Hello,

We sell workholding to shops that turn thin rings and rough castings on CNC lathes. Three-jaw chucks squeeze their rings out of round. Please design a six-jaw power chuck with a closed centre, whose jaws share the grip evenly and still centre the work. We expect to sell 300 a year. It is a premium product.

The work is 60 to 140 mm across, gripped from outside. On castings, two neighbouring jaws may meet skin that differs by 3 mm in radius. Each jaw must open at least 5 mm for loading. We need 55 kN of total grip at full pull, and 30 kN left at 2,500 rpm.

The lathe is fixed. Its adapter plate has a 220 mm locating boss, 5 mm high, three M16 threads evenly spaced on a 171.4 mm circle, and a clear 60 mm centre. The hydraulic cylinder pulls and pushes with up to 38 kN over 14 mm, through a drawbar with an internal M20 x 2.5 thread. The guard clears a 300 mm swing, jaws included. The body may be 130 mm long and the whole chuck may weigh 45 kg. Our hoist uses an M10 lifting eye.

Customers keep their own top jaws, with 1.5 mm x 60° serrations, a 12 mm slot and M10 screws 20 mm apart. The chuck must take these, and come with a set that can be bored to the work.

It runs in coolant and chips. Operators should be able to clear chips from the centre with the chuck on the spindle, and to grease everything from outside twice a year.

The maker is a general machine builder with sawing, turning, milling, broaching, grinding and welding. It buys in castings, forgings, sheet metal, mouldings, heat treatment, plating and standard hardware.

Regards

# The design

**1. How much leverage the cylinder allows**

Full pull is 38 kN, or 6.33 kN for each of six jaws. The 14 mm cylinder stroke and 5 mm jaw opening limit the ratio to 2.8:1. I choose 2:1: the plunger travels 12 mm and each jaw 6 mm.

The ideal jaw force is 12.7 kN. The work is gripped about 46 mm in front of the driving point, so a 10.7 kN grip tips the jaw with 500 Nm. If the jaw bears at the ends of the 65 mm of guide engaged at mid stroke, that gives about 7.7 kN at each end. At friction 0.08 this costs 2 x 7.7 x 0.08 = 1.2 kN, and the levers lose about 0.8 kN, which leaves about 10.7 kN a jaw and 64 kN in all.

**2. Three pairs, so that the work still centres**

Six jaws moving as one would leave some clear of a casting that varies by 3 mm. Six jaws that all float would not centre it. So neighbours are linked in three pairs: each pair shares its force, and the three pair centres move together.

**3. Levers, because the jaws fly outward**

A jaw with its screws and nut weighs about 1.1 kg, centred about 82 mm from the axis. At 2,500 rpm (262 rad/s) the six lose 6 x 1.1 x 0.082 x 262² = 37 kN.

- **Wedges**, each free to float, rub on their slope and back. Even at 2.8:1 they give 38 / tan(19.7° + 9.1°) = 69 kN. The jaw guides take about 7 kN and speed 37 kN, which leaves 25 kN unless separate counterweights are added.
- **Bell-crank levers** without weights leave 64 - 37 = 27 kN, also too little. But a lever can carry a tail behind its pin that pushes the jaw inward at speed. I estimate that six tails return about 10 kN.

The levers win. At mid stroke their arms are 54 and 27 mm, square to the forces.

**4. Seesaws beside the levers, not behind them**

Each pair hangs on a seesaw that rocks on a radial pin in the plunger. Oil pistons could also equalise, but a 25 mm piston would hold 6,330 / 491 = 13 MPa on sliding seals, and a leak would release both jaws of its pair.

A separate tier for seesaws 26 mm high with 12 mm of travel would lengthen the 115 mm body to 153 mm. So the long arms point inward and the seesaws sit between the plunger's hub and three outer wings.

A tilt of 10.5° either way gives about 2 mm at each jaw, or 4 mm between neighbours. Sloping lands on the plunger stop the tilt. A spring-loaded pusher holds each seesaw level until the work tilts it.

**5. Small contacts that carry the pull**

- The M20 draw bolt carries 38,000 / 245 = 155 MPa. Without preload, each clamping swings its thread by 78 MPa either way, above the roughly 45 MPa that an M20 thread endures (VDI 2230). So the drawbar's end must butt against the stem, and the bolt be preloaded against it. Question to the buyer: where does the drawbar end, and how wide is it?
- Each 12 mm seesaw pin carries 12.7 kN in double shear: 12,700 / 225 = 56 MPa. Bending governs: with the load taken at the middle of the 17.2 mm between hub and wing, it is 12,700 x 17.2 / 4 / 170 = 321 MPa.
- The lever head is crowned to 9 mm radius and bears on 26 mm of jaw socket. Contact pressure is 0.418 x √(487 x 206,000 / 9) = 1,400 MPa, so both faces are case-hardened and ground.
- A lock ring on the draw bolt's head carries the opening push.

**6. A body split at the lever pins**

In a one-piece body each lever pin would need a cross bore about 100 mm long from the rim. I split the body 49 mm behind its face instead. The pins lie in open seats in the rear half, and the front half traps them. A 140 mm spigot centres the halves.

The body is 250 mm across, which leaves a 15 mm rim round the 220 mm recess. A 315 mm body would not swing.

The plunger stops against the front body when open and the rear body when shut. At the open stop, full push loads the six M10 body screws to 38,000 / (6 x 58) = 109 MPa, even without the mounting bolts. Three 12 mm pins, held in both halves, keep the plunger from turning.

**7. A centre that shuts out chips but opens from the front**

Each master jaw has a tongue that runs under the cover and floors its notch. The notches go right through, so the cover lifts off past the master jaws once the top jaws are off. A threaded plug gives access to the draw bolt. O-rings seal the stem, the body joint and the three mounting holes.

Grease enters a nipple in each master jaw and runs through its guides to the lever pin, lever ends and seesaw pin. That path misses the plunger's own guides, which would then be greased only at assembly and when stripped. So each body has a sunk nipple in its rim, opposite the lifting thread, and a greaseway that passes between a mounting hole and a lever pocket to a groove round the plunger. A screw standing in a closed slot under each master jaw catches it if a lever breaks.

**Making 300 a year**

- **Front body, 42CrMo4:** turned, milled, nitrided and ground. The guides are open at both ends for the T-cutter.
- **Rear body, tempered 42CrMo4:** turned and milled, with pockets open to the joint. Recess, bore, register and joint face are ground true to each other.
- **Plunger, 16MnCr5:** turned, milled, case-hardened and ground, with grinding reliefs at its shoulders.
- **Levers, seesaws and master jaws, 16MnCr5:** milled, case-hardened and ground. Forging dies would save little, since the working faces need machining anyway.
- **Pins and pushers, 16MnCr5:** turned, hardened and ground.
- **Soft jaws, C45:** milled and left soft for boring.
- **T-nuts and lock ring, tempered 42CrMo4:** milled and turned respectively, then blackened.
- **Cover and plug, C45:** turned, milled or broached, and nickel-plated.
- **Bought:** screws, dowels, stop pins, O-rings and grease nipples. The springs are coiled from spring wire.

**Putting it together**

1. Press the dowels and stop pins into the rear body and fit the O-rings and its nipple.
2. Fit springs, pushers, seesaws and their pins to the plunger; lock the pins.
3. Add the levers and lever pins, put a band round them and lower the group into the rear body. Remove the band.
4. Fit nipples and grease plugs to the master jaws and a nipple to the front body, slide the jaws into it and add the safety screws from behind.
5. Lower the front body. The dowels enter with 26 mm to go, before the lever heads reach their sockets. Tighten the body screws.
6. Fit the draw bolt, lock ring, cover and plug; balance.
7. Fit the T-nuts and soft jaws.

**Check against the brief**

The model doesn't yet have the changes named below as needed before release: its plunger still travels 12 mm, and its body lacks the engraved values of pull and speed.

| Target | Verdict |
|---|---|
| Even grip, work centred | To be tested |
| Top jaws that can be bored | Met: C45, left soft |
| 55 kN grip | To be tested; estimate 64 kN, 62 kN when shut |
| 30 kN at 2,500 rpm | To be tested; estimate 37 kN, about 35 kN when shut |
| 5 mm jaw opening | Met on even work gripped near the end of the stroke: up to 6 mm. Missed on castings: 4.5 mm at most for a jaw whose skin stands 3 mm higher than its neighbour's. Before release the plunger must use the cylinder's full 14 mm, which gives 14 / 2 - 1.5 = 5.5 mm; this costs about 2 mm of body length, and the levers' swing and the jaws' room at the cover have to be worked out again. Whether the 0.5 mm to spare covers the drawbar's setting and the give of the parts under load is to be tested |
| 3 mm between neighbours | Met for one high place: about 4 mm. Several high places on one casting can need more, because the work also shifts. Question to the buyer: do you grip such castings? More tilt would cost jaw opening |
| Work 60 to 140 mm | Met: the jaws meet at 42 mm; for 140 mm they move out five teeth and are bored 15 to 19 mm deep |
| 300 mm swing | Met: 265 mm with the jaws so set and fully open |
| 130 mm body length | Met: 115 mm |
| 45 kg | Met: 39 kg |
| Plate, drawbar, top jaws, lifting eye | Met: sizes as given; the stem is 50 mm across in the 60 mm centre. The three M16 bolts are added at installation. Whether the drawbar's end meets the stem depends on the buyer's answer |
| 38 kN over 14 mm | Met on stroke: 12 mm used. Strength isn't shown: the draw bolt needs its preload, the fatigue of the seesaws and their pins has to be worked out before release, and the whole is to be tested |
| Chips cleared on the spindle | Met, but the top jaws must come off first |
| All greased from outside | Met: a nipple in each master jaw, and one in each body for the plunger's guides. Whether twice a year is enough is to be tested |
| Coolant and chips | To be tested |
| Premium cost, 300 a year | Not costed |

These weak spots stay open:

- The guides seal by close fit, without wipers. If chips get past them in the coolant test, the front body needs wipers.
- At 1,400 MPa of contact pressure, the life of the lever heads depends on good grease. If they pit in a half-year's gripping at full pull, they need a larger crown radius, and with it more play in their sockets so that they can still tilt.
- Taller or heavier top jaws need less pull and speed. Customers fit their own, so before release the chuck needs a tested table of pull and speed for the jaws' height, weight and distance from the axis, with the highest values engraved on the body.
- The seesaw's wall between eye and pivot bore is only about 3.5 mm, and 2.5 mm at the grease groove. Its stress at full pull must be worked out, and the wall thickened if that is too high.

design.py (build123d, millimetres) builds the pieces and their assembly, and ends with product, the parts list, where each made piece names the folder of its shop programs. Its other words: bodies: what moves as one, the first standing still; joins: how the copies of a body hold; joints: a tree, each at 0 in the pose drawn; stops: copies that meet at the end of a range; loops: pins that close a linkage; followers: pushed along until they touch; springs: their two ends; order: each copy with the way it comes from, and how far; show: about six seconds of the product at work; stands: false if it is held, hung or bolted down; mounted: what a wall, door or bench holds; hosted: borne by the machine named in part_of; part_of: the larger machine; yearly: how many are made in a year; spec: the ratings, loads, sizes and flows of such a product.

FILE: design.py
"""Six-jaw (2+2+2) compensating power chuck: a plunger rocks three seesaws, each works two levers and their jaws."""
from math import acos, asin, atan2, cos, degrees, hypot, radians, sin, tan

from build123d import *

# Heights (_Z) run along the spindle, 0 at the chuck's face; radial places (_AT) hold with the jaws open.

JAWS = [60 * i for i in range(6)]
PAIRS = [30 + 120 * i for i in range(3)]
PLAY, SEAT_PLAY = 0.04, 0.02  # running and locating fits
BREAK = 0.5
RELIEF_W, RELIEF_DEPTH = 3, 0.4  # run-out for the grinding wheel

# Bodies
BODY_D, BODY_L, SEAM_Z, RIM_CHAMFER, SEAM_CHAMFER = 250, 115, -49, 1, 0.2
RECESS_D, RECESS_DEPTH = 220, 5  # power chuck 10 in
MOUNT_Z = RECESS_DEPTH - BODY_L
MOUNT_CIRCLE, MOUNT_D, MOUNT_CB_D, MOUNT_CB_DEPTH = 171.4, 17.5, 26, 19  # M16, as A2-8
GUIDE_W, WAY_W, LIP_Z, WAY_Z, GUIDE_CHAMFER = 31, 46, -18, -33, 0.8
EYE_D, EYE_MOUTH, EYE_ANGLE, EYE_Z, EYE_DEPTH = 10, 11, 140, -39, 23  # M10 for a lifting eye, depth
CAVITY_D, CAVITY_Z, ROOF_D, ROOF_Z = 138, -99, 132, -44
SPIGOT_D, SPIGOT_H, REGISTER_Z = 140, 10, -61
POCKET_W, POCKET_R, WELL_R = 31, 6.5, 9.5
FRONT_POCKET_SPAN, POCKET_TOP_Z, WINDOW_SPAN = (28, 116), -41, (77, 111)
POCKET_SPAN, POCKET_FLOOR_Z = (54, 116), -84
WELL_SPAN, WELL_Z = (58, 116), -106  # room for the levers' weights
SCREW_AT, SCREW_SPREAD, SCREW_L, SCREW_SEAT_Z, SCREW_HOLE_DEPTH = 88, 7.5, 65, -99, 23
DOWEL_D, DOWEL_L, DOWEL_AT, DOWEL_PRESS_D, DOWEL_SEAT, DOWEL_HOLE_D, DOWEL_HOLE_DEPTH = 8, 40, 106, 7.98, 14, 8.2, 28
STOP_PIN_D, STOP_PIN_L, STOP_PIN_AT, STOP_PIN_Z = 12, 70, 59, -107.5  # held in both bodies
STOP_PRESS_D, STOP_HOLE_D, STOP_NOTCH_W, END_ROOM = 11.98, 12.2, 12.5, 0.5
CORD, SEAL_D, MOUNT_SEAL_D, GROOVE_W, GROOVE_DEPTH = 2, 236, 20, 2.65, 1.6
STEM_SEAL_Z = CAVITY_Z - 7.2  # leaves room for the stem's greaseway
NOSE_FEED_Z, STEM_FEED_Z = (WAY_Z + POCKET_TOP_Z) / 2, CAVITY_Z - 3.2  # greaseways to the plunger's guides
GUIDE_FEED_ANGLE, GUIDE_NIPPLE_AT, GUIDE_FEED_STEP, GUIDE_DRILL_D = EYE_ANGLE + 180, 114, 72, 5  # narrower inside the step
M10_CLEAR, M10_CB = 11, 17

# Cover and plug
COVER_D, COVER_GAP, NOTCH_AT, NOTCH_W = 110, 0.1, 42, 31.6
COVER_SCREW_AT, COVER_SCREW_L, M6_CLEAR, M6_CB, M6_CB_DEPTH = 47.5, 35, 6.4, 11, 5  # screw length
PLUG_D, PLUG_HEAD, PLUG_GAP, KEY_AF, KEY_DEPTH, KEY_PILOT_DEPTH = 60, 5, 0.25, 8, 7, 9  # depths
PLUG_THREAD, FINE_PITCH, PLUG_L, PLUG_RELIEF_D, PLUG_RELIEF_W = 52, 1.5, 16, 49.6, 3
COVER_H, COVER_T, FOOT_D = 33.5, 17.8, 11

# Jaws: jaw 6 in, serration 1.5 x 60 degrees, slot 12, M10 at 20
PITCH, CREST, SERRATION_Z = 1.5, 0.45, 3.5
ROOT = PITCH / 4 / tan(radians(30))
SLOT_W, BOLT_PITCH, JAW_SCREW_L = 12, 20, 30
JAW_AT, JAW_L, JAW_W, JAW_H, NOSE_W, NOSE_L = 50, 72, 31, 32, 12, 6
JAW_SLOT_DEPTH, JAW_CB_DEPTH, JAW_BOLTS_X = 5, 20, 47
MASTER_AT, MASTER_L = JAW_AT + PITCH / 2, 72
END_W, END_BEVEL, STEP_L, STEP_Z = 24, 4, 1.5, 1.5
FLANGE_W, TONGUE_W, TONGUE_L, TONGUE_R, TONGUE_ROOT_X = 45.5, 34, 12, 6.5, -1.5
TEE_W, TEE_TOP_Z, TEE_FLOOR_Z, THROAT_W, THROAT_Z = 19, -9.5, -17, 13, -1
NIPPLE_Z, NIPPLE_CB_D, NIPPLE_CB_DEPTH = -23, 16, 10
NIPPLE_THREAD_L, NIPPLE_HOLE_DEPTH = 5.5, 8.5
SOCKET_L, SOCKET_Z, SOCKET_RELIEF, SOCKET_CHAMFER = 12, -21, (14, 4), 1
SAFETY_AT, SAFETY_L, SAFETY_SLOT_Z = 64, 16, -24.5  # an M10 screw stands in a closed slot of each jaw
NUT_L, NUT_W, NUT_HEAD, NUT_NECK = 36, 18, 7, 16

# Grease runs from each jaw's nipple inward along the jaw's lips, back along its sole and through the front body to the lever pin;
# there it divides between the lever's head and its ball, and from the ball goes on to the seesaw pin
GREASE_D, FEED_D, GREASE_R, GREASE_DEPTH = 3, 2, 2.5, 0.7
GREASE_X, GREASE_SPAN, LIP_GROOVE_Y, SOLE_GROOVE_Y = 55.25, (12, 65), 18.5, 19.5
RETURN_Y = (LIP_GROOVE_Y + SOLE_GROOVE_Y) / 2
CROSS_D, BLANK_D, BLANK_L, BLANK_SINK, BLANK_TAP = 3.3, 4, 3, 0.1, 4.2  # M4 screws shut the cross drilling
HUB_GROOVE_D, HUB_GROOVE_W, ARM_FEED_D, SEESAW_GREASE_X, SEESAW_GROOVES = 17, 5, 4, 41, (14, 3, 0.5)

# Levers, 2:1. With molybdenum grease (friction 0.08) the full pull grips with 64 kN at mid stroke
STROKE, JAW_STROKE, TOP_RPM = 12, 6, 3000
LEVER_SWING, JAW_REACH = (-4.3, 17.7), (-2.1, 8.2)  # stroke and compensation together
PIN_D, PIN_L, PIN_PLAY = 14, 50, 0.03
SEAT_W, SEAT_H, SEAT_L, SEAT_R = 11, 10, 60, 4.5  # for the pin's flat-sided ends
PIVOT_AT, PIVOT_Z = 98, SEAM_Z - SEAT_H / 2
LONG_ARM, BALL_DROP, SHORT_ARM, HEAD_LEAN = 54, 12.5, 27, 5.5
LEVER_W, ARM_H, LEVER_HUB_R, LEVER_FILLET, SHOULDER_X, TIP_X = 30, 20, 13, 7, -34, -60
HEAD_W, HEAD_TOP, HEAD_TIP_W, HEAD_NECK_W, CROWN_R = 11.85, 4, 7, 9.5, 9
BALL_D, NECK_D, NECK_X, CONE_D = 18, 13, -45, 19
WEIGHT_R, WEIGHT_X = 51, (-27, -1)  # a tail whose centrifugal force works against the jaw's
LEVER_OPEN = degrees(atan2(BALL_DROP, LONG_ARM) + asin((STROKE / 2 - BALL_DROP) / hypot(LONG_ARM, BALL_DROP)))
HEAD = Vector(-HEAD_LEAN, SHORT_ARM)
CROWNS = {side: HEAD + (side * (HEAD_W / 2 - CROWN_R), 0) for side in (-1, 1)}  # centres of the head's flanks
BALL = Vector(-LONG_ARM, -BALL_DROP)
SOCKET_X = PIVOT_AT + HEAD.rotate(Axis.Z, -LEVER_OPEN).X - MASTER_AT
SAFETY_X = SAFETY_AT + sum(JAW_REACH) / 2 - MASTER_AT

# Seesaws and plunger: full tilt is 2 mm at each jaw, and draws the seesaw 0.7 mm along its pin
SEESAW_Z = PIVOT_Z - BALL_DROP + STROKE / 2
SEESAW_IN, SEESAW_OUT, SEESAW_H, SEESAW_FILLET, TILT = 30, 46, 26, 8, 10.5
EYE_IN, EYE_FLOOR, EYE_OUT, EYE_SIDE = 31.5, 34.5, 50.5, 13.5
STEM_D, HUB_D, NOSE_D, NOSE_Z, DISC_D, DISC_T = 50, 58, 44, -19, 128, 7
NOSE_PLAY = 0.08  # the stem guides; the nose also takes up the offset between the bodies
DISC_Z = CAVITY_Z + STROKE
WING_AT, WING_W, WING_Z, PAD_FILLET, ROOT_FILLET = SEESAW_OUT + 0.2, 32, -46, 7.2, 1
LAND_SPAN, LAND_Y = (26, WING_AT - ROOT_FILLET), 13.5
PAD_Z = SEESAW_Z - SEESAW_H / 2 / cos(radians(TILT)) - LAND_Y * tan(radians(TILT))
SEESAW_PIN_D, SEESAW_PIN_L, SEESAW_PIN_AT = 12, 46, 17
LOCK_AT, LOCK_L, LOCK_GROOVE_D, LOCK_GROOVE_W = 57, 8, 9.5, 6.5
DRAW_D, DRAW_L, DRAW_CLEAR, DRAW_CB, DRAW_SEAT_Z = 20, 90, 22, 31.4, -49  # M20 x 2.5
RING_THREAD, RING_H, RING_KEY, RING_THREAD_Z = 33, 10, 22, -31  # M33 x 1.5
PUSHER_D, PUSHER_L, PUSHER_BORE, PUSHER_CAP, PUSHER_POCKET = 14, 9, 10, 1.5, 9
PUSHER_AT, PUSHER_Z = (SEESAW_IN + SEESAW_OUT) / 2, SEESAW_Z - SEESAW_H / 2
SPRING_D, SPRING_WIRE, SPRING_FREE, SPRING_Z = 9.5, 1.3, 13, PAD_Z - PUSHER_POCKET
SPRING_L = PUSHER_Z - PUSHER_CAP - SPRING_Z

UP = (Align.CENTER, Align.CENTER, Align.MIN)
DOWN = (Align.CENTER, Align.CENTER, Align.MAX)


def polar(radius, angle):
    return radius * cos(radians(angle)), radius * sin(radians(angle))


MOUNT_HOLES = [polar(MOUNT_CIRCLE / 2, a + 60) for a in PAIRS]
BODY_SCREWS = [polar(SCREW_AT, a + side * SCREW_SPREAD) for a in PAIRS for side in (-1, 1)]
COVER_SCREWS = [polar(COVER_SCREW_AT, a + 30) for a in JAWS]
DOWELS = [(0, DOWEL_AT), (0, -DOWEL_AT)]  # dowels and stop pins are evenly spaced, for balance
STOP_ANGLES = [a + 60 for a in PAIRS]
STOP_PINS = [polar(STOP_PIN_AT, a) for a in STOP_ANGLES]
PIN_FEEDS = [tuple(Vector(PIVOT_AT, side * SOLE_GROOVE_Y).rotate(Axis.Z, a))[:2] for a in JAWS for side in (-1, 1)]


def turned(outline):
    """Revolves an outline of (radius, z) about z."""
    with BuildPart() as piece:
        with BuildSketch(Plane.XZ):
            Polygon(*outline, align=None)
        revolve(axis=Axis.Z)
    return piece.part


def drilled(d, depth):
    """A blind hole with its drill point."""
    return turned([(0, 0), (0, -depth - d / 2 * tan(radians(20))), (d / 2, -depth), (d / 2, 0)])


def guide_greaseway(bore):
    """A sunk nipple's seat in the rim, and the drilling from it to a guide of the plunger."""
    start, thread_end, outside = bore / 2 - 1, GUIDE_NIPPLE_AT - NIPPLE_HOLE_DEPTH, BODY_D / 2 + 1
    return turned([(0, start), (GREASE_D / 2, start), (GREASE_D / 2, GUIDE_FEED_STEP), (GUIDE_DRILL_D / 2, GUIDE_FEED_STEP),
                   (GUIDE_DRILL_D / 2, thread_end), (3, thread_end), (3, GUIDE_NIPPLE_AT),
                   (NIPPLE_CB_D / 2, GUIDE_NIPPLE_AT), (NIPPLE_CB_D / 2, outside), (0, outside)])


def lever_pockets(span, z0, z1, corner=POCKET_R):
    with BuildPart() as pockets:
        with BuildSketch(Plane.XY.offset(z0)):
            with PolarLocations(sum(span) / 2, len(JAWS)):
                RectangleRounded(span[1] - span[0], POCKET_W, corner)
        extrude(amount=z1 - z0)
    return pockets.part


def serration(length, z, facing):
    """The vee grooves of a face whose pitch line lies at z and which looks up (1) or down (-1)."""
    with BuildPart() as grooves:
        with BuildSketch(Plane.XZ):
            with Locations([(i * PITCH, z) for i in range(round(length / PITCH) + 1)]):
                half = (ROOT + CREST) * tan(radians(30))
                Polygon((0, -ROOT), (half, CREST), (-half, CREST), align=None, rotation=90 - 90 * facing)
        extrude(amount=JAW_W, both=True)
    return grooves.part


def make_front_body():
    rim, spigot, c = BODY_D / 2, (SPIGOT_D - SEAT_PLAY) / 2, RIM_CHAMFER
    with BuildPart() as body:
        add(turned([(NOSE_D / 2, -COVER_H), (NOSE_D / 2, ROOF_Z), (ROOF_D / 2, ROOF_Z), (ROOF_D / 2, SEAM_Z - SPIGOT_H),
                    (spigot - BREAK, SEAM_Z - SPIGOT_H), (spigot, SEAM_Z - SPIGOT_H + BREAK), (spigot, SEAM_Z),
                    (rim - SEAM_CHAMFER, SEAM_Z), (rim, SEAM_Z + SEAM_CHAMFER), (rim, -c), (rim - c, 0),
                    (COVER_D / 2, 0), (COVER_D / 2, -COVER_H)]))
        for angle in JAWS:
            with BuildSketch(Plane.YZ.rotated((0, 0, angle))):
                Polygon((0, WAY_Z), (WAY_W / 2, WAY_Z), (WAY_W / 2, LIP_Z), (GUIDE_W / 2, LIP_Z),
                        (GUIDE_W / 2, -GUIDE_CHAMFER), (GUIDE_W / 2 + GUIDE_CHAMFER, 0), (0, 0), align=None)
                mirror(about=Plane.YZ)
            extrude(amount=rim, mode=Mode.SUBTRACT)
        outside = body.faces().filter_by(GeomType.CYLINDER).sort_by(SortBy.AREA)[-1]
        chamfer(outside.edges().filter_by_position(Axis.Z, WAY_Z - 1, LIP_Z - 1), GUIDE_CHAMFER)  # mouths of the ways
        add(lever_pockets(FRONT_POCKET_SPAN, SEAM_Z - SPIGOT_H, POCKET_TOP_Z), mode=Mode.SUBTRACT)
        add(lever_pockets(WINDOW_SPAN, POCKET_TOP_Z, WAY_Z), mode=Mode.SUBTRACT)
        with Locations(MOUNT_HOLES):
            CounterBoreHole(MOUNT_D / 2, MOUNT_CB_D / 2, MOUNT_CB_DEPTH)
            CounterSinkHole(MOUNT_CB_D / 2, MOUNT_CB_D / 2 + BREAK, MOUNT_CB_DEPTH, 90)
        with Locations(COVER_SCREWS):
            Hole(3)
        with PolarLocations(SAFETY_AT, len(JAWS)):
            Hole(5)
        with Locations([(x, y, SEAM_Z) for x, y in PIN_FEEDS]):
            Hole(GREASE_D / 2, WAY_Z - SEAM_Z)
        with Locations([(x, y, ROOF_Z) for x, y in STOP_PINS]):
            Hole(STOP_HOLE_D / 2, STOP_PIN_Z + STOP_PIN_L + END_ROOM - ROOF_Z)
        with Locations([(x, y, SEAM_Z) for x, y in BODY_SCREWS]):
            add(drilled(10, SCREW_HOLE_DEPTH), rotation=(180, 0, 0), mode=Mode.SUBTRACT)
        with Locations([(x, y, SEAM_Z) for x, y in DOWELS]):  # the spigot centres the bodies; the dowels enter before the lever heads
            add(drilled(DOWEL_HOLE_D, DOWEL_HOLE_DEPTH), rotation=(180, 0, 0), mode=Mode.SUBTRACT)
        with Locations(Rot(0, 0, EYE_ANGLE) * Location((rim, 0, EYE_Z), (0, 90, 0))):
            add(drilled(EYE_D, EYE_DEPTH), mode=Mode.SUBTRACT)
            Cone(0, EYE_MOUTH / 2, EYE_MOUTH / 2, align=DOWN, mode=Mode.SUBTRACT)
        with BuildSketch(Plane.XZ):  # grease groove round the plunger's nose
            with Locations((NOSE_D / 2, NOSE_FEED_Z)):
                Rectangle(2 * GREASE_DEPTH, FEED_D)
        revolve(axis=Axis.Z, mode=Mode.SUBTRACT)
        with Locations(Rot(0, 0, GUIDE_FEED_ANGLE) * Location((0, 0, NOSE_FEED_Z), (0, 90, 0))):
            add(guide_greaseway(NOSE_D), mode=Mode.SUBTRACT)
    return body.part


def make_rear_body():
    rim, stem, c = BODY_D / 2, STEM_D / 2, RIM_CHAMFER
    with BuildPart() as body:
        add(turned([(stem + c, CAVITY_Z), (stem, CAVITY_Z - c), (stem, MOUNT_Z), (RECESS_D / 2, MOUNT_Z),
                    (RECESS_D / 2, BREAK - BODY_L), (RECESS_D / 2 + BREAK, -BODY_L), (rim - c, -BODY_L), (rim, c - BODY_L),
                    (rim, SEAM_Z - SEAM_CHAMFER), (rim - SEAM_CHAMFER, SEAM_Z), (SPIGOT_D / 2 + c, SEAM_Z),
                    (SPIGOT_D / 2, SEAM_Z - c), (SPIGOT_D / 2, REGISTER_Z), (CAVITY_D / 2, REGISTER_Z), (CAVITY_D / 2, CAVITY_Z)]))
        with BuildSketch(Plane.XZ):  # O-ring grooves, and a grease groove round the stem
            with Locations((SEAL_D / 2 + GROOVE_W / 2, SEAM_Z)):
                Rectangle(GROOVE_W, 2 * GROOVE_DEPTH)
            with Locations((stem, STEM_FEED_Z)):
                Rectangle(2 * GREASE_DEPTH, FEED_D)
            with Locations((stem, STEM_SEAL_Z)):
                Rectangle(2 * GROOVE_DEPTH, GROOVE_W)
        revolve(axis=Axis.Z, mode=Mode.SUBTRACT)
        add(lever_pockets(POCKET_SPAN, POCKET_FLOOR_Z, SEAM_Z), mode=Mode.SUBTRACT)
        add(lever_pockets(WELL_SPAN, WELL_Z, POCKET_FLOOR_Z, WELL_R), mode=Mode.SUBTRACT)
        with BuildSketch(Plane.XY.offset(SEAM_Z)):  # seats in which the front body traps the lever pins
            with PolarLocations(PIVOT_AT, len(JAWS)):
                RectangleRounded(SEAT_W, SEAT_L, SEAT_R)
        extrude(amount=-SEAT_H, mode=Mode.SUBTRACT)
        with Locations(MOUNT_HOLES):
            Hole(MOUNT_D / 2)
        with BuildSketch(Plane.XY.offset(SEAM_Z)):
            with Locations(MOUNT_HOLES):
                Circle(MOUNT_SEAL_D / 2 + GROOVE_W)
                Circle(MOUNT_SEAL_D / 2, mode=Mode.SUBTRACT)
        extrude(amount=-GROOVE_DEPTH, mode=Mode.SUBTRACT)
        with Locations([Location((x, y, MOUNT_Z), (180, 0, 0)) for x, y in BODY_SCREWS]):
            CounterBoreHole(M10_CLEAR / 2, M10_CB / 2, SCREW_SEAT_Z - MOUNT_Z)
        with Locations([(x, y, SEAM_Z) for x, y in DOWELS]):
            add(drilled(DOWEL_PRESS_D, DOWEL_SEAT + END_ROOM), mode=Mode.SUBTRACT)
        with Locations([(x, y, CAVITY_Z) for x, y in STOP_PINS]):
            Hole(STOP_PRESS_D / 2, CAVITY_Z - STOP_PIN_Z + END_ROOM)
        with Locations(Rot(0, 0, GUIDE_FEED_ANGLE) * Location((0, 0, STEM_FEED_Z), (0, 90, 0))):
            add(guide_greaseway(STEM_D), mode=Mode.SUBTRACT)
    return body.part


def master_outline():
    """The outer corners are bevelled to stay inside the rim."""
    with BuildSketch() as outline:
        Polygon((-TONGUE_L, 0), (MASTER_L, 0), (MASTER_L, END_W / 2), (MASTER_L - END_BEVEL, FLANGE_W / 2),
                (-TONGUE_L, FLANGE_W / 2), align=None)
        mirror(about=Plane.XZ)
    return outline.sketch


def safety_slot():
    """The screw clears both its ends over the jaw's whole reach, and catches the jaw only if its lever breaks."""
    with BuildSketch() as slot:
        with Locations((SAFETY_X, 0)):
            SlotCenterToCenter(JAW_REACH[1] - JAW_REACH[0], M10_CLEAR)
    return slot.sketch


def make_master_jaw():
    neck, top, sole, lip = (GUIDE_W - PLAY) / 2, SERRATION_Z + CREST, WAY_Z + PLAY / 2, LIP_Z - PLAY / 2
    with BuildPart() as groove:  # for grease
        with BuildSketch():
            SlotCenterToCenter(GREASE_SPAN[1] - GREASE_SPAN[0], 2 * GREASE_R)
            split(bisect_by=Plane.XZ)
        revolve(axis=Axis.X)
    with BuildPart() as jaw:
        with BuildSketch(Plane.YZ):
            Polygon((0, sole), (FLANGE_W / 2, sole), (FLANGE_W / 2, lip), (neck, lip), (neck, top), (SLOT_W / 2, top),
                    (SLOT_W / 2, THROAT_Z), (THROAT_W / 2, THROAT_Z), (THROAT_W / 2, TEE_TOP_Z), (TEE_W / 2, TEE_TOP_Z),
                    (TEE_W / 2, TEE_FLOOR_Z), (0, TEE_FLOOR_Z), align=None)  # square T-slot corners
            mirror(about=Plane.YZ)
        extrude(amount=MASTER_L, both=True)
        extrude(master_outline(), WAY_Z, both=True, mode=Mode.INTERSECT)
        with Locations((0, 0, lip)), GridLocations(0, 2 * neck, 1, 2):
            Box(2 * MASTER_L, 2 * RELIEF_DEPTH, RELIEF_W, align=UP, mode=Mode.SUBTRACT)
        with Locations((-TONGUE_L / 2, 0, lip)):  # the flange runs on under the cover as a tongue, and shuts its notch against chips
            Box(TONGUE_L, WAY_W, top - lip, align=UP, mode=Mode.SUBTRACT)
        with BuildSketch(Plane.XY.offset(sole)):  # room for the cover's feet
            with Locations((TONGUE_ROOT_X - TONGUE_L / 2, 0)), GridLocations(0, TONGUE_W + 2 * TONGUE_R, 1, 2):
                SlotCenterToCenter(TONGUE_L, 2 * TONGUE_R)
        extrude(amount=lip - sole, mode=Mode.SUBTRACT)
        add(serration(MASTER_L, SERRATION_Z, 1), mode=Mode.SUBTRACT)
        with Locations((0, 0, STEP_Z), (MASTER_L, 0, STEP_Z)):
            Box(2 * STEP_L, WAY_W, top, align=UP, mode=Mode.SUBTRACT)
        with BuildSketch(Plane.XY.offset(SOCKET_Z)):
            with Locations((SOCKET_X, 0)):
                Rectangle(SOCKET_L, LEVER_W)
                with GridLocations(0, LEVER_W, 1, 2):
                    SlotOverall(*SOCKET_RELIEF)
        extrude(amount=WAY_Z - SOCKET_Z, mode=Mode.SUBTRACT)
        with BuildSketch(Plane.XZ):  # lead-in for the lever's head
            with Locations((SOCKET_X, sole)):
                RegularPolygon(SOCKET_L / 2 + SOCKET_CHAMFER, 4)
        extrude(amount=LEVER_W / 2, both=True, mode=Mode.SUBTRACT)
        with BuildSketch(Plane.XY.offset(SAFETY_SLOT_Z)):
            add(safety_slot())
        extrude(amount=WAY_Z - SAFETY_SLOT_Z, mode=Mode.SUBTRACT)
        with Locations(Location((MASTER_L, 0, NIPPLE_Z), (0, 90, 0))):
            CounterBoreHole(3, NIPPLE_CB_D / 2, NIPPLE_CB_DEPTH, NIPPLE_CB_DEPTH + NIPPLE_HOLE_DEPTH)
        with Locations([Location((GREASE_X, side * FLANGE_W / 2, NIPPLE_Z), (-90 * side, 0, 0)) for side in (-1, 1)]):
            CounterBoreHole(CROSS_D / 2, BLANK_D / 2, BLANK_TAP, FLANGE_W / 2)
        with Locations((GREASE_X, 0, lip)), GridLocations(0, 2 * LIP_GROOVE_Y, 1, 2):
            Hole(GREASE_D / 2, lip - NIPPLE_Z)
        for y, z in (LIP_GROOVE_Y, lip + GREASE_R - GREASE_DEPTH), (SOLE_GROOVE_Y, sole - GREASE_R + GREASE_DEPTH):
            with Locations((sum(GREASE_SPAN) / 2, 0, z)), GridLocations(0, 2 * y, 1, 2):
                add(groove, mode=Mode.SUBTRACT)
        with Locations((GREASE_SPAN[0], 0, lip)), GridLocations(0, 2 * RETURN_Y, 1, 2):
            Hole(GREASE_D / 2)
    return jaw.part


JAW_OUTLINE = [(0, -NOSE_W / 2), (NOSE_L, -JAW_W / 2), (JAW_L, -JAW_W / 2), (JAW_L, JAW_W / 2), (NOSE_L, JAW_W / 2), (0, NOSE_W / 2)]


def make_soft_jaw():
    with BuildPart() as jaw:
        with BuildSketch(Plane.XY.offset(-CREST)):
            Polygon(*JAW_OUTLINE, align=None)
        extrude(amount=JAW_H + CREST)
        chamfer(jaw.edges().group_by(Axis.Z)[-1], BREAK)
        Box(2 * JAW_L, SLOT_W, 2 * JAW_SLOT_DEPTH, mode=Mode.SUBTRACT)
        add(serration(JAW_L, 0, -1), mode=Mode.SUBTRACT)
        with Locations((JAW_BOLTS_X, 0, JAW_H)), GridLocations(BOLT_PITCH, 0, 2, 1):
            Hole(M10_CLEAR / 2)
            CounterSinkHole(M10_CB / 2, M10_CB / 2 + BREAK, JAW_CB_DEPTH, 90)
    return jaw.part


def make_t_nut():
    with BuildPart() as nut:
        Box(NUT_L, NUT_W, NUT_HEAD, align=DOWN)
        Box(NUT_L, SLOT_W - PLAY, NUT_NECK, align=UP)
        with GridLocations(BOLT_PITCH, 0, 2, 1):
            Hole(5)
    return nut.part


def make_cover():
    """It stands on six feet between the jaws' tongues; its notches go right through, so it lifts off past the jaws."""
    rim, mouth = COVER_D / 2 - COVER_GAP, PLUG_D / 2 + PLUG_GAP
    with BuildPart() as cover:
        add(turned([(mouth, 0), (mouth, -PLUG_HEAD), (PLUG_THREAD / 2, -PLUG_HEAD), (PLUG_THREAD / 2, -COVER_T),
                    (rim - BREAK, -COVER_T), (rim, BREAK - COVER_T), (rim, -BREAK), (rim - BREAK, 0)]))
        with BuildSketch():
            with PolarLocations(COVER_D / 2, len(JAWS)):
                Rectangle(COVER_D - 2 * NOTCH_AT, NOTCH_W)
        extrude(amount=-COVER_T, mode=Mode.SUBTRACT)
        with Locations([(x, y, -COVER_H) for x, y in COVER_SCREWS]):
            Cylinder(FOOT_D / 2, COVER_H - COVER_T, align=UP)
        with Locations(COVER_SCREWS):
            CounterBoreHole(M6_CLEAR / 2, M6_CB / 2, M6_CB_DEPTH)
    return cover.part


def make_plug():
    head, thread, relief, start = PLUG_D / 2, PLUG_THREAD / 2, PLUG_RELIEF_D / 2, -PLUG_HEAD - PLUG_RELIEF_W
    with BuildPart() as plug:
        add(turned([(0, 0), (0, -PLUG_L), (thread - 1, -PLUG_L), (thread, 1 - PLUG_L), (thread, start), (relief, start),
                    (relief, -PLUG_HEAD), (head, -PLUG_HEAD), (head, -BREAK), (head - BREAK, 0)]))
        add(drilled(KEY_AF, KEY_PILOT_DEPTH), mode=Mode.SUBTRACT)
        add(hexagon(KEY_AF, 0, -KEY_DEPTH), mode=Mode.SUBTRACT)
    return plug.part


def make_lock_ring():
    """Screwed down on the draw bolt's head, it takes the push and locks the bolt; the bolt's key passes through it."""
    with BuildPart() as ring:
        add(make_pin(RING_THREAD, RING_H, RIM_CHAMFER))
        add(hexagon(RING_KEY, 0, RING_H), mode=Mode.SUBTRACT)
    return ring.part


def on_hub(point, side):
    """Where a line from the point touches the lever's hub."""
    return polar(LEVER_HUB_R, degrees(atan2(point[1], point[0]) + side * acos(LEVER_HUB_R / hypot(*point))))


def lever_head(stock):
    """Two crowned flanks, and a tip bevelled at 45 degrees to find the socket."""
    with BuildSketch() as head:
        with Locations(HEAD + (0, HEAD_TOP)):
            Trapezoid(HEAD_TIP_W + 2 * HEAD_W, HEAD_W, 45, align=(Align.CENTER, Align.MAX))
        for centre in CROWNS.values():
            with Locations(centre):
                Circle(CROWN_R + stock, mode=Mode.INTERSECT)
    return head.sketch


def lever_outline(end_x, head_stock=0):
    """The bell crank with its weight, its long arm square as far as end_x."""
    back, throat = HEAD.X - HEAD_NECK_W / 2, (HEAD.X + 1.5, HEAD.Y - 5.5)
    top, under, knee = BALL.Y + ARM_H / 2, BALL.Y - ARM_H / 2, SHOULDER_X + 2
    toe, heel = [(x, -WEIGHT_R) for x in WEIGHT_X]
    with BuildSketch() as outline:
        Polygon((toe[0], BALL.Y), toe, heel, on_hub(heel, 1), align=None)
        Circle(WEIGHT_R, mode=Mode.INTERSECT)
        Circle(LEVER_HUB_R)
        Polygon((end_x, top), (end_x, under), (0, under), on_hub(throat, -1), throat,
                (back, HEAD.Y), (back, LEVER_HUB_R - 4), (knee, top), align=None)
        add(lever_head(head_stock))
        fillet([v for v in outline.vertices() if knee - 1 < v.X < 0 and under - 1 < v.Y < HEAD.Y - 1], LEVER_FILLET)
    return outline.sketch


def make_lever():
    with BuildPart() as lever:
        extrude(lever_outline(SHOULDER_X), LEVER_W / 2, both=True)
        Hole(PIN_D / 2)
        with Locations(Location((0, BALL.Y, 0), (0, 90, 0))):
            add(turned([(0, BALL.X), (NECK_D / 2, BALL.X), (NECK_D / 2, NECK_X), (CONE_D / 2, SHOULDER_X), (0, SHOULDER_X)]))
        with Locations(BALL):
            Sphere((BALL_D - PLAY) / 2, rotation=(0, 90, 0))
        split(bisect_by=Plane.YZ.offset(TIP_X))
        Cylinder(HUB_GROOVE_D / 2, HUB_GROOVE_W, mode=Mode.SUBTRACT)
        for end, d in (BALL, ARM_FEED_D), (HEAD, GREASE_D):  # the shorter greaseway is narrower, so that both take a like share
            with BuildSketch(Plane((0, 0, 0), z_dir=end)):
                Circle(d / 2)
            extrude(amount=end.length + BALL_D / 2, mode=Mode.SUBTRACT)
    return lever.part


def seesaw_outline():
    """A chevron whose two blind eyes lie square to their levers."""
    def eye(along, across):
        return Vector(along, across).rotate(Axis.Z, 30)

    def meets(along, x):
        return eye(along, (along * cos(radians(30)) - x) / sin(radians(30)))

    with BuildSketch() as outline:
        Polygon((SEESAW_IN, 0), (SEESAW_OUT, 0), meets(EYE_OUT, SEESAW_OUT), eye(EYE_OUT, EYE_SIDE),
                eye(EYE_IN, EYE_SIDE), meets(EYE_IN, SEESAW_IN), align=None)
        mirror(about=Plane.XZ)
        fillet(outline.vertices().group_by(Axis.X)[1], SEESAW_FILLET)
    return outline.sketch


def make_seesaw():
    with BuildPart() as seesaw:
        extrude(seesaw_outline(), SEESAW_H / 2, both=True)
        chamfer(seesaw.faces().filter_by(Axis.Z).edges(), RIM_CHAMFER)
        for angle in -30, 30:
            with BuildSketch(Plane.YZ.rotated((0, 0, angle)).offset(EYE_FLOOR)):
                Circle(BALL_D / 2)
            extrude(amount=EYE_OUT, mode=Mode.SUBTRACT)
        with BuildSketch(Plane.YZ):  # pivot bore, with a grease groove on each unloaded side
            Circle(SEESAW_PIN_D / 2)
            RectangleRounded(*SEESAW_GROOVES)
        extrude(amount=SEESAW_OUT, mode=Mode.SUBTRACT)
        with Locations(Location((SEESAW_GREASE_X, 0, 0), (90, 0, 0))):  # leads the grease on, and vents the eyes
            Hole(FEED_D / 2)
    return seesaw.part


def undercut(radius, z, side):
    """The relief where a ground diameter meets its shoulder at z."""
    return [(radius, z + side * RELIEF_W), (radius - RELIEF_DEPTH, z + side * (RELIEF_W - 1)), (radius - RELIEF_DEPTH, z)]


def plunger_arms(start):
    with BuildSketch() as arms:
        with PolarLocations(start + DISC_D / 4, len(PAIRS), PAIRS[0]):
            Rectangle(DISC_D / 2, WING_W)
        Circle(DISC_D / 2, mode=Mode.INTERSECT)
    return arms.sketch


def make_plunger():
    nose, stem, disc, c = (NOSE_D - NOSE_PLAY) / 2, (STEM_D - PLAY) / 2, DISC_D / 2, RIM_CHAMFER
    with BuildPart() as plunger:
        add(turned([(0, MOUNT_Z), (stem - c, MOUNT_Z), (stem, MOUNT_Z + 2 * c), *undercut(stem, DISC_Z, -1),
                    (disc - c, DISC_Z), (disc, DISC_Z + c), (disc, DISC_Z + DISC_T), (HUB_D / 2, DISC_Z + DISC_T), (HUB_D / 2, ROOF_Z),
                    *reversed(undercut(nose, ROOF_Z, 1)), (nose, NOSE_Z - c), (nose - c, NOSE_Z), (0, NOSE_Z)]))
        with BuildSketch(Plane.XY.offset(PAD_Z)) as pads:  # the cutter's radius at their feet isn't drawn
            add(plunger_arms(0))
            Circle(HUB_D / 2)
            fillet([v for v in pads.vertices() if hypot(v.X, v.Y) < SEESAW_IN], PAD_FILLET)
        extrude(amount=DISC_Z + DISC_T - PAD_Z)
        with BuildSketch(Plane.XY.offset(PAD_Z)):  # wings that carry the seesaw pins
            add(plunger_arms(WING_AT))
        extrude(amount=WING_Z - PAD_Z)
        with Locations((0, 0, NOSE_Z)):
            CounterBoreHole(DRAW_CLEAR / 2, DRAW_CB / 2, NOSE_Z - DRAW_SEAT_Z)
            Hole(RING_THREAD / 2, NOSE_Z - RING_THREAD_Z)
        with Locations((0, 0, DRAW_SEAT_Z)):  # clears the fillet under the bolt's head
            CounterSinkHole(DRAW_CLEAR / 2, DRAW_CLEAR / 2 + c, c, 90)
        for angle in PAIRS:
            with BuildSketch(Plane.XZ.rotated((0, 0, angle))):  # radius at the wing's root
                with Locations((WING_AT - ROOT_FILLET, PAD_Z + ROOT_FILLET)):
                    Rectangle(ROOT_FILLET, ROOT_FILLET, align=(Align.MIN, Align.MAX))
                    Circle(ROOT_FILLET, mode=Mode.SUBTRACT)
            extrude(amount=WING_W / 2, both=True)
            with BuildSketch(Plane.YZ.rotated((0, 0, angle))):
                with Locations((0, SEESAW_Z)):
                    Circle(SEESAW_PIN_D / 2)
            extrude(amount=disc, mode=Mode.SUBTRACT)
            with BuildSketch(Plane.YZ.rotated((0, 0, angle)).offset(LAND_SPAN[0])):  # lands that stop the seesaw's tilt
                with Locations((LAND_Y, PAD_Z)):
                    Rectangle(RELIEF_W, RELIEF_W, rotation=-TILT, align=Align.MIN)
                mirror(about=Plane.YZ)
            extrude(amount=LAND_SPAN[1] - LAND_SPAN[0], mode=Mode.SUBTRACT)
            with Locations((*polar(LOCK_AT, angle), WING_Z)):
                Hole(3, WING_Z - SEESAW_Z)
            with Locations((*polar(PUSHER_AT, angle), PAD_Z)):
                Hole(PUSHER_D / 2, PUSHER_POCKET)
        with BuildSketch(Plane.XY.offset(DISC_Z)):
            with PolarLocations(disc, len(STOP_ANGLES), STOP_ANGLES[0]):
                SlotCenterToCenter(2 * (disc - STOP_PIN_AT), STOP_NOTCH_W)
        extrude(amount=DISC_T, mode=Mode.SUBTRACT)
    return plunger.part


def make_pin(d, length, edge):
    with BuildPart() as pin:
        Cylinder(d / 2, length, align=UP)
        chamfer(pin.edges().filter_by(GeomType.CIRCLE), edge)
    return pin.part


def make_lever_pin():
    """Its flat-sided ends bear on whole faces of their seats, for outside and inside gripping, and keep it from turning."""
    with BuildPart() as pin:
        Box(SEAT_W - SEAT_PLAY, SEAT_H - SEAT_PLAY, PIN_L)
        Box(PIN_D, PIN_D, LEVER_W)
        Cylinder((PIN_D - PIN_PLAY) / 2, PIN_L, mode=Mode.INTERSECT)
        Hole(GREASE_D / 2)
        with Locations([Location((0, 0, z), (90, 0, 0)) for z in (-SOLE_GROOVE_Y, 0, SOLE_GROOVE_Y)]):
            Hole(FEED_D / 2)
    return pin.part


def make_seesaw_pin():
    with BuildPart() as pin:
        add(make_pin(SEESAW_PIN_D - PIN_PLAY, SEESAW_PIN_L, BREAK))
        with BuildSketch(Plane.XY.offset(LOCK_AT - SEESAW_PIN_AT)):  # groove for the lock screw's tip
            Circle(SEESAW_PIN_D / 2)
            Circle(LOCK_GROOVE_D / 2, mode=Mode.SUBTRACT)
        extrude(amount=LOCK_GROOVE_W / 2, both=True, mode=Mode.SUBTRACT)
    return pin.part


def make_pusher():
    with BuildPart() as pusher:
        Cylinder(PUSHER_D / 2 - PLAY, PUSHER_L, align=DOWN)
        with Locations((0, 0, -PUSHER_L)):
            Hole(PUSHER_BORE / 2, PUSHER_L - PUSHER_CAP)
    return pusher.part


def make_spring():
    with BuildPart() as spring:
        Cylinder(SPRING_D / 2, SPRING_L, align=UP)
        Hole(SPRING_D / 2 - SPRING_WIRE)
    return spring.part


def hexagon(af, z0, z1):
    with BuildPart() as prism:
        with BuildSketch(Plane.XY.offset(z0)):
            RegularPolygon(af / 2, 6, major_radius=False)
        extrude(amount=z1 - z0)
    return prism.part


def make_cap_screw(d, length, head, key):
    with BuildPart() as screw:
        Cylinder(head / 2, d, align=UP)
        chamfer(screw.edges().sort_by(Axis.Z)[-1], d / 10)
        Cylinder(d / 2, length, align=DOWN)
        add(hexagon(key, 0.45 * d, d), mode=Mode.SUBTRACT)
    return screw.part


def make_button_screw(d, length, key):
    rim, top = 0.875 * d, 0.55 * d
    with BuildPart() as screw:
        with BuildSketch(Plane.XZ):
            with BuildLine():
                side = Polyline((0.65 * key, top), (0, top), (0, -length), (d / 2, -length), (d / 2, 0), (rim, 0), (rim, d / 10))
                RadiusArc(side @ 0, side @ 1, d)
            make_face()
        revolve(axis=Axis.Z)
        add(hexagon(key, d / 6, top), mode=Mode.SUBTRACT)
    return screw.part


def make_set_screw(d, length):
    with BuildPart() as screw:
        Cylinder(d / 2, length, align=DOWN)
        chamfer(screw.edges().sort_by(Axis.Z)[0], d / 10)
        add(hexagon(d / 2, -0.4 * length, 0), mode=Mode.SUBTRACT)
    return screw.part


def make_grease_nipple():
    with BuildPart() as nipple:  # DIN 71412 A
        add(turned([(0.8, -NIPPLE_THREAD_L), (3, -NIPPLE_THREAD_L), (3, 3), (2.3, 4), (2.3, 5.2),
                    (3.25, 6.5), (3.25, 7.5), (2.2, 10), (0.8, 10)]))
        add(hexagon(7, 0, 3))
        Hole(0.8)
    return nipple.part


def make_o_ring(bore):
    with BuildPart() as ring:
        Torus((bore + CORD) / 2, CORD / 2)
    return ring.part


CHUCK = Location((0, 0, BODY_D / 2), (90, 0, 0))
FRONT, BACK = [0, -1, 0], [0, 1, 0]


def at(angle, radius, z):
    """A place on the chuck: x points outward, z along the spindle."""
    return CHUCK * Rot(0, 0, angle) * Pos(radius, 0, z)


def outward(angle):
    x, z = polar(1, angle)
    return [x, 0, z]


LEVERS = [at(a, PIVOT_AT, PIVOT_Z) * Rot(90, 0, -LEVER_OPEN) for a in JAWS]

if __name__ == "__main__":
    master_jaw, soft_jaw, t_nut, nipple = make_master_jaw(), make_soft_jaw(), make_t_nut(), make_grease_nipple()
    lever, lever_pin, seesaw, seesaw_pin = make_lever(), make_lever_pin(), make_seesaw(), make_seesaw_pin()
    jaw_screw, body_screw = make_cap_screw(10, JAW_SCREW_L, 16, 8), make_cap_screw(10, SCREW_L, 16, 8)
    pusher, spring, lock_screw, grease_plug = make_pusher(), make_spring(), make_set_screw(6, LOCK_L), make_set_screw(BLANK_D, BLANK_L)
    cover_screw, safety_screw = make_button_screw(6, COVER_SCREW_L, 4), make_button_screw(10, SAFETY_L, 6)
    dowel, stop_pin = make_pin(DOWEL_D, DOWEL_L, DOWEL_D / 10), make_pin(STOP_PIN_D, STOP_PIN_L, STOP_PIN_D / 10)
    nut_at, jaw_screw_z = JAW_AT + JAW_BOLTS_X, SERRATION_Z + JAW_H - JAW_CB_DEPTH
    plug_seat = Pos(0, 0, FLANGE_W / 2 - BLANK_SINK)
    nipple_places = [(a, MASTER_AT + MASTER_L - NIPPLE_CB_DEPTH, NIPPLE_Z) for a in JAWS]
    nipple_places += [(GUIDE_FEED_ANGLE, GUIDE_NIPPLE_AT, z) for z in (STEM_FEED_Z, NOSE_FEED_Z)]  # rear body, front body
    assembly = Compound(children=[
        CHUCK * make_rear_body(),  # Rear body-1
        CHUCK * make_front_body(),  # Front body-1
        CHUCK * make_cover(),  # Cover-1
        at(30, 0, 0) * make_plug(),  # Plug-1
        CHUCK * make_plunger(),  # Plunger-1
        at(0, 0, DRAW_SEAT_Z) * make_cap_screw(DRAW_D, DRAW_L, 30, 17),  # Draw bolt-1
        at(0, 0, DRAW_SEAT_Z + DRAW_D) * make_lock_ring(),  # Lock ring-1
        *[at(a, 0, SEESAW_Z) * seesaw for a in PAIRS],  # Seesaw
        *[at(a, SEESAW_PIN_AT, SEESAW_Z) * Rot(0, 90, 0) * seesaw_pin for a in PAIRS],  # Seesaw pin
        *[at(a, LOCK_AT, SEESAW_Z + LOCK_GROOVE_D / 2 + LOCK_L) * lock_screw for a in PAIRS],  # Lock screw
        *[at(a, PUSHER_AT, PUSHER_Z) * pusher for a in PAIRS],  # Pusher
        *[at(a, PUSHER_AT, SPRING_Z) * spring for a in PAIRS],  # Spring
        *[place * lever for place in LEVERS],  # Lever
        *[at(a, PIVOT_AT, PIVOT_Z) * Rot(90, 0, 0) * lever_pin for a in JAWS],  # Lever pin
        *[at(a, MASTER_AT, 0) * master_jaw for a in JAWS],  # Master jaw
        *[at(*spot) * Rot(0, 90, 0) * nipple for spot in nipple_places],  # Grease nipple
        *[at(a, MASTER_AT + GREASE_X, NIPPLE_Z) * Rot(-90 * side, 0, 0) * plug_seat * grease_plug for a in JAWS for side in (-1, 1)],  # Grease plug
        *[at(a, SAFETY_AT, POCKET_TOP_Z) * Rot(180, 0, 0) * safety_screw for a in JAWS],  # Safety screw
        *[at(a, nut_at, TEE_TOP_Z) * t_nut for a in JAWS],  # T-nut
        *[at(a, JAW_AT, SERRATION_Z) * soft_jaw for a in JAWS],  # Soft jaw
        *[at(a, nut_at + side * BOLT_PITCH / 2, jaw_screw_z) * jaw_screw for a in JAWS for side in (-1, 1)],  # Jaw screw
        *[CHUCK * Pos(x, y, -M6_CB_DEPTH) * cover_screw for x, y in COVER_SCREWS],  # Cover screw
        *[CHUCK * Location((x, y, SCREW_SEAT_Z), (180, 0, 0)) * body_screw for x, y in BODY_SCREWS],  # Body screw
        *[CHUCK * Pos(x, y, SEAM_Z - DOWEL_SEAT) * dowel for x, y in DOWELS],  # Dowel
        *[CHUCK * Pos(x, y, STOP_PIN_Z) * stop_pin for x, y in STOP_PINS],  # Stop pin
        at(0, 0, SEAM_Z - GROOVE_DEPTH / 2) * make_o_ring(SEAL_D),  # Body O-ring-1
        at(0, 0, STEM_SEAL_Z) * make_o_ring(STEM_D),  # Stem O-ring-1
        *[CHUCK * Pos(x, y, SEAM_Z - GROOVE_DEPTH / 2) * make_o_ring(MOUNT_SEAL_D) for x, y in MOUNT_HOLES],  # Bolt O-ring
    ])


def copies(name, count):
    return [f"{name}-{n}" for n in range(1, count + 1)]


def put(names, way, travel):
    return {"put": names, "from": way, "travel": travel}


def thread(male, d, z0, z1):
    return [{"male": male, "d": d, "pitch": FINE_PITCH, "from": [0, 0, z0], "to": [0, 0, z1]}]


bodies = {"frame": ["Rear body-1"],
          "plunger": ["Plunger-1", "Draw bolt-1", "Lock ring-1", *copies("Seesaw pin", 3), *copies("Lock screw", 3)]}
joints = [{"name": "pull", "type": "slide", "on": "frame", "moves": "plunger", "at": at(0, 0, STEM_SEAL_Z).position,
           "axis": BACK, "range": [0, STROKE]}]
stops = [{"joint": "pull", "at": 0, "between": ["Plunger-1", "Front body-1"]},
         {"joint": "pull", "at": STROKE, "between": ["Plunger-1", "Rear body-1"]}]
loops, followers, springs, jaw_steps = [], [], [], []
for n, a in enumerate(PAIRS, 1):
    bodies |= {f"seesaw {n}": [f"Seesaw-{n}"], f"pusher {n}": [f"Pusher-{n}"]}
    joints += [{"name": f"seesaw {n}", "type": "turn-slide", "on": "plunger", "moves": f"seesaw {n}", "axis": outward(a),
                "at": at(a, PUSHER_AT, SEESAW_Z).position, "range": {"turn": [-TILT, TILT], "slide": [-0.7, 0]},
                "after": {"pull": 0},  # the plunger stands still meanwhile
                "holds_by": [f"Pusher-{n}", f"Seesaw-{n}"]},  # held level only; the work tilts it
               {"name": f"pusher {n}", "type": "slide", "on": "plunger", "moves": f"pusher {n}", "axis": BACK,
                "at": at(a, PUSHER_AT, PAD_Z).position, "range": [0, 1.6]}]
    stops += [{"joint": f"seesaw {n}.turn", "at": end, "between": [f"Seesaw-{n}", "Plunger-1"]} for end in (-TILT, TILT)]
    followers += [{"joint": f"pusher {n}", "between": [f"Pusher-{n}", f"Seesaw-{n}"], "toward": -1}]
    springs += [{"copy": f"Spring-{n}", "from": ["plunger", at(a, PUSHER_AT, SPRING_Z).position],
                 "to": [f"pusher {n}", at(a, PUSHER_AT, SPRING_Z + SPRING_L).position]}]
for n, (a, place) in enumerate(zip(JAWS, LEVERS), 1):
    bodies |= {f"lever {n}": [f"Lever-{n}"],
               f"jaw {n}": [f"Master jaw-{n}", f"Soft jaw-{n}", f"T-nut-{n}", f"Grease nipple-{n}",
                            f"Jaw screw-{2 * n - 1}", f"Jaw screw-{2 * n}", f"Grease plug-{2 * n - 1}", f"Grease plug-{2 * n}"]}
    jaw_steps += [{"group": f"master {n}", "steps": [
        {"put": [f"Master jaw-{n}"]}, put([f"Grease nipple-{n}"], outward(a), 25),
        put([f"Grease plug-{2 * n - 1}"], outward(a - 90), 10), put([f"Grease plug-{2 * n}"], outward(a + 90), 10)]},
        put([f"@master {n}"], outward(a), 95)]
    joints += [{"name": f"lever {n}", "type": "hinge", "on": "frame", "moves": f"lever {n}", "at": place.position,
                "axis": outward(a - 90), "range": list(LEVER_SWING)},
               {"name": f"jaw {n}", "type": "slide", "on": "frame", "moves": f"jaw {n}", "at": at(a, PIVOT_AT, LIP_Z).position,
                "axis": outward(a + 180), "range": list(JAW_REACH)}]
    loops += [{"type": "slot", "between": [f"seesaw {(n + 1) // 2}", f"lever {n}"], "at": (place * Pos(BALL)).position,
               "axis": outward(a - 90), "along": outward(a)},
              {"type": "slot", "between": [f"jaw {n}", f"lever {n}"], "at": (place * Pos(HEAD)).position,
               "axis": outward(a - 90), "along": FRONT}]

ALLOY, CASE, CARBON = "alloy steel 42CrMo4", "case-hardening steel 16MnCr5", "steel C45"
product = {
    "name": "Six-jaw compensating power chuck 250",
    "yearly": 300,
    "part_of": "CNC lathe", "stands": False, "mounted": ["Rear body-1"],  # by three M16 bolts through both bodies
    "pieces": {
        "Front body": {"folder": "front_body", "material": ALLOY, "finish": "polished steel"},
        "Rear body": {"folder": "rear_body", "material": ALLOY, "finish": "polished steel"},
        "Cover": {"folder": "cover", "material": CARBON, "finish": "nickel", "threads": thread(False, PLUG_THREAD, -PLUG_HEAD, -COVER_T)},
        "Plug": {"folder": "plug", "material": CARBON, "finish": "nickel",
                 "threads": thread(True, PLUG_THREAD, -PLUG_HEAD - PLUG_RELIEF_W, -PLUG_L)},
        "Plunger": {"folder": "plunger", "material": CASE, "finish": "steel", "threads": thread(False, RING_THREAD, NOSE_Z, RING_THREAD_Z)},
        "Lock ring": {"folder": "lock_ring", "material": ALLOY, "finish": "blackened steel", "threads": thread(True, RING_THREAD, 0, RING_H)},
        "Seesaw": {"folder": "seesaw", "material": CASE, "finish": "steel"},
        "Lever": {"folder": "lever", "material": CASE, "finish": "steel"},
        "Seesaw pin": {"folder": "seesaw_pin", "material": CASE, "finish": "steel"},
        "Lever pin": {"folder": "lever_pin", "material": CASE, "finish": "steel"},
        "Pusher": {"folder": "pusher", "material": CASE, "finish": "steel"},
        "Spring": {"folder": "spring", "material": "spring steel", "finish": "steel"},
        "Master jaw": {"folder": "master_jaw", "material": CASE, "finish": "polished steel"},
        "Soft jaw": {"folder": "soft_jaw", "material": CARBON, "finish": "polished steel"},
        "T-nut": {"folder": "t_nut", "material": ALLOY, "finish": "blackened steel"},
        # Cap screws are class 12.9; cover, lock and safety screws and grease plugs are set with threadlocker
        "Draw bolt": {"bought": f"ISO4762 M20x{DRAW_L}", "finish": "blackened steel", "hosted": True},
        "Jaw screw": {"bought": f"ISO4762 M10x{JAW_SCREW_L}", "finish": "blackened steel"},
        "Body screw": {"bought": f"ISO4762 M10x{SCREW_L}", "finish": "blackened steel"},
        "Cover screw": {"bought": f"ISO7380 M6x{COVER_SCREW_L}", "finish": "blackened steel"},
        "Lock screw": {"bought": f"ISO4026 M6x{LOCK_L}", "finish": "blackened steel"},
        "Safety screw": {"bought": f"ISO7380 M10x{SAFETY_L}", "finish": "blackened steel"},
        "Grease plug": {"bought": f"ISO4026 M{BLANK_D}x{BLANK_L}", "finish": "blackened steel"},
        "Dowel": {"bought": f"ISO2338 {DOWEL_D}x{DOWEL_L}"},
        "Stop pin": {"bought": f"ISO2338 {STOP_PIN_D}x{STOP_PIN_L}"},
        "Body O-ring": {"bought": f"ORING {SEAL_D}x{CORD}", "material": "rubber NBR"},
        "Stem O-ring": {"bought": f"ORING {STEM_D}x{CORD}", "material": "rubber NBR"},
        "Bolt O-ring": {"bought": f"ORING {MOUNT_SEAL_D}x{CORD}", "material": "rubber NBR"},
        "Grease nipple": {"bought": "grease nipple DIN 71412 A M6x1", "material": "steel", "finish": "zinc steel", "grams": 3,
                          "threads": [{"male": True, "d": 6, "pitch": 1, "from": [0, 0, 0], "to": [0, 0, -NIPPLE_THREAD_L]}]},
    },
    "bodies": bodies, "joints": joints, "stops": stops, "loops": loops, "followers": followers, "springs": springs,
    "joins": [[pin, "Rear body-1", "press"] for pin in copies("Dowel", 2) + copies("Stop pin", 3)],
    "order": [
        {"put": ["Rear body-1"]},
        put([*copies("Dowel", 2), *copies("Stop pin", 3), "Body O-ring-1", *copies("Bolt O-ring", 3)], FRONT, 70),
        put(["Stem O-ring-1"], BACK, 20),
        put(["Grease nipple-7"], outward(GUIDE_FEED_ANGLE), 25),
        {"group": "drive", "steps": [
            {"put": ["Plunger-1"]},
            *[put(copies(name, 3), FRONT, 70) for name in ("Spring", "Pusher", "Seesaw")],
            *[put([f"Seesaw pin-{n}"], outward(a), 55) for n, a in enumerate(PAIRS, 1)],
            put(copies("Lock screw", 3), FRONT, 40),
            *[put([f"Lever-{n}"], outward(a), 40) for n, a in enumerate(JAWS, 1)],
            *[put([f"Lever pin-{n}"], outward(a + 90), 42) for n, a in enumerate(JAWS, 1)]]},
        put(["@drive"], FRONT, 90),  # a band round the levers keeps their balls in the eyes until the pins are over their seats
        {"group": "face", "steps": [{"put": ["Front body-1"]}, put(["Grease nipple-8"], outward(GUIDE_FEED_ANGLE), 25),
                                    *jaw_steps, put(copies("Safety screw", 6), BACK, 45)]},
        put(["@face"], FRONT, 50),
        put(copies("Body screw", 6), BACK, 90),
        put(["Draw bolt-1"], FRONT, 150),
        put(["Lock ring-1"], FRONT, 40),
        put(["Cover-1"], FRONT, 45),
        put(copies("Cover screw", 6), FRONT, 55),
        put(["Plug-1"], FRONT, 30),
        *[put([f"T-nut-{n}"], outward(a), 55) for n, a in enumerate(JAWS, 1)],
        put(copies("Soft jaw", 6), FRONT, 30),
        put(copies("Jaw screw", 12), FRONT, 60),
    ],
    "show": [{"move": {"pull": part * STROKE, **{f"seesaw {n}.turn": tilt for n in (1, 2, 3)}}, "seconds": 0.9}
             for part, tilt in [(1, 0), (0, 0), (0.5, 0), (0.5, TILT), (0.5, -TILT), (0.5, 0), (0, 0)]],
    "spec": {
        "size": [BODY_D, None, BODY_D], "grams": 39000,
        "rpm": TOP_RPM,  # at full pull, with these jaws; less pull or heavier jaws call for less speed
        "mates": [["Rear body-1", "power chuck 10 in"], ["Master jaw-1", "jaw 6 in"], ["Draw bolt-1", "M20"], ["Front body-1", "M10"]],
        # The grip is that of all six jaws together, stated on the first
        "work": [{"drive": "pull", "by": "fluid", "out": "jaw 1", "travel": JAW_STROKE, "newtons": 64000, "rated": 38000}],
        "loads": [{"joint": "pull", "newtons": 38000},
                  *[{"on": f"Soft jaw-{n}", "newtons": 10700, "way": outward(a), "at": at(a, JAW_AT, SERRATION_Z + JAW_H / 2).position}
                    for n, a in enumerate(JAWS, 1)]],
    },
}
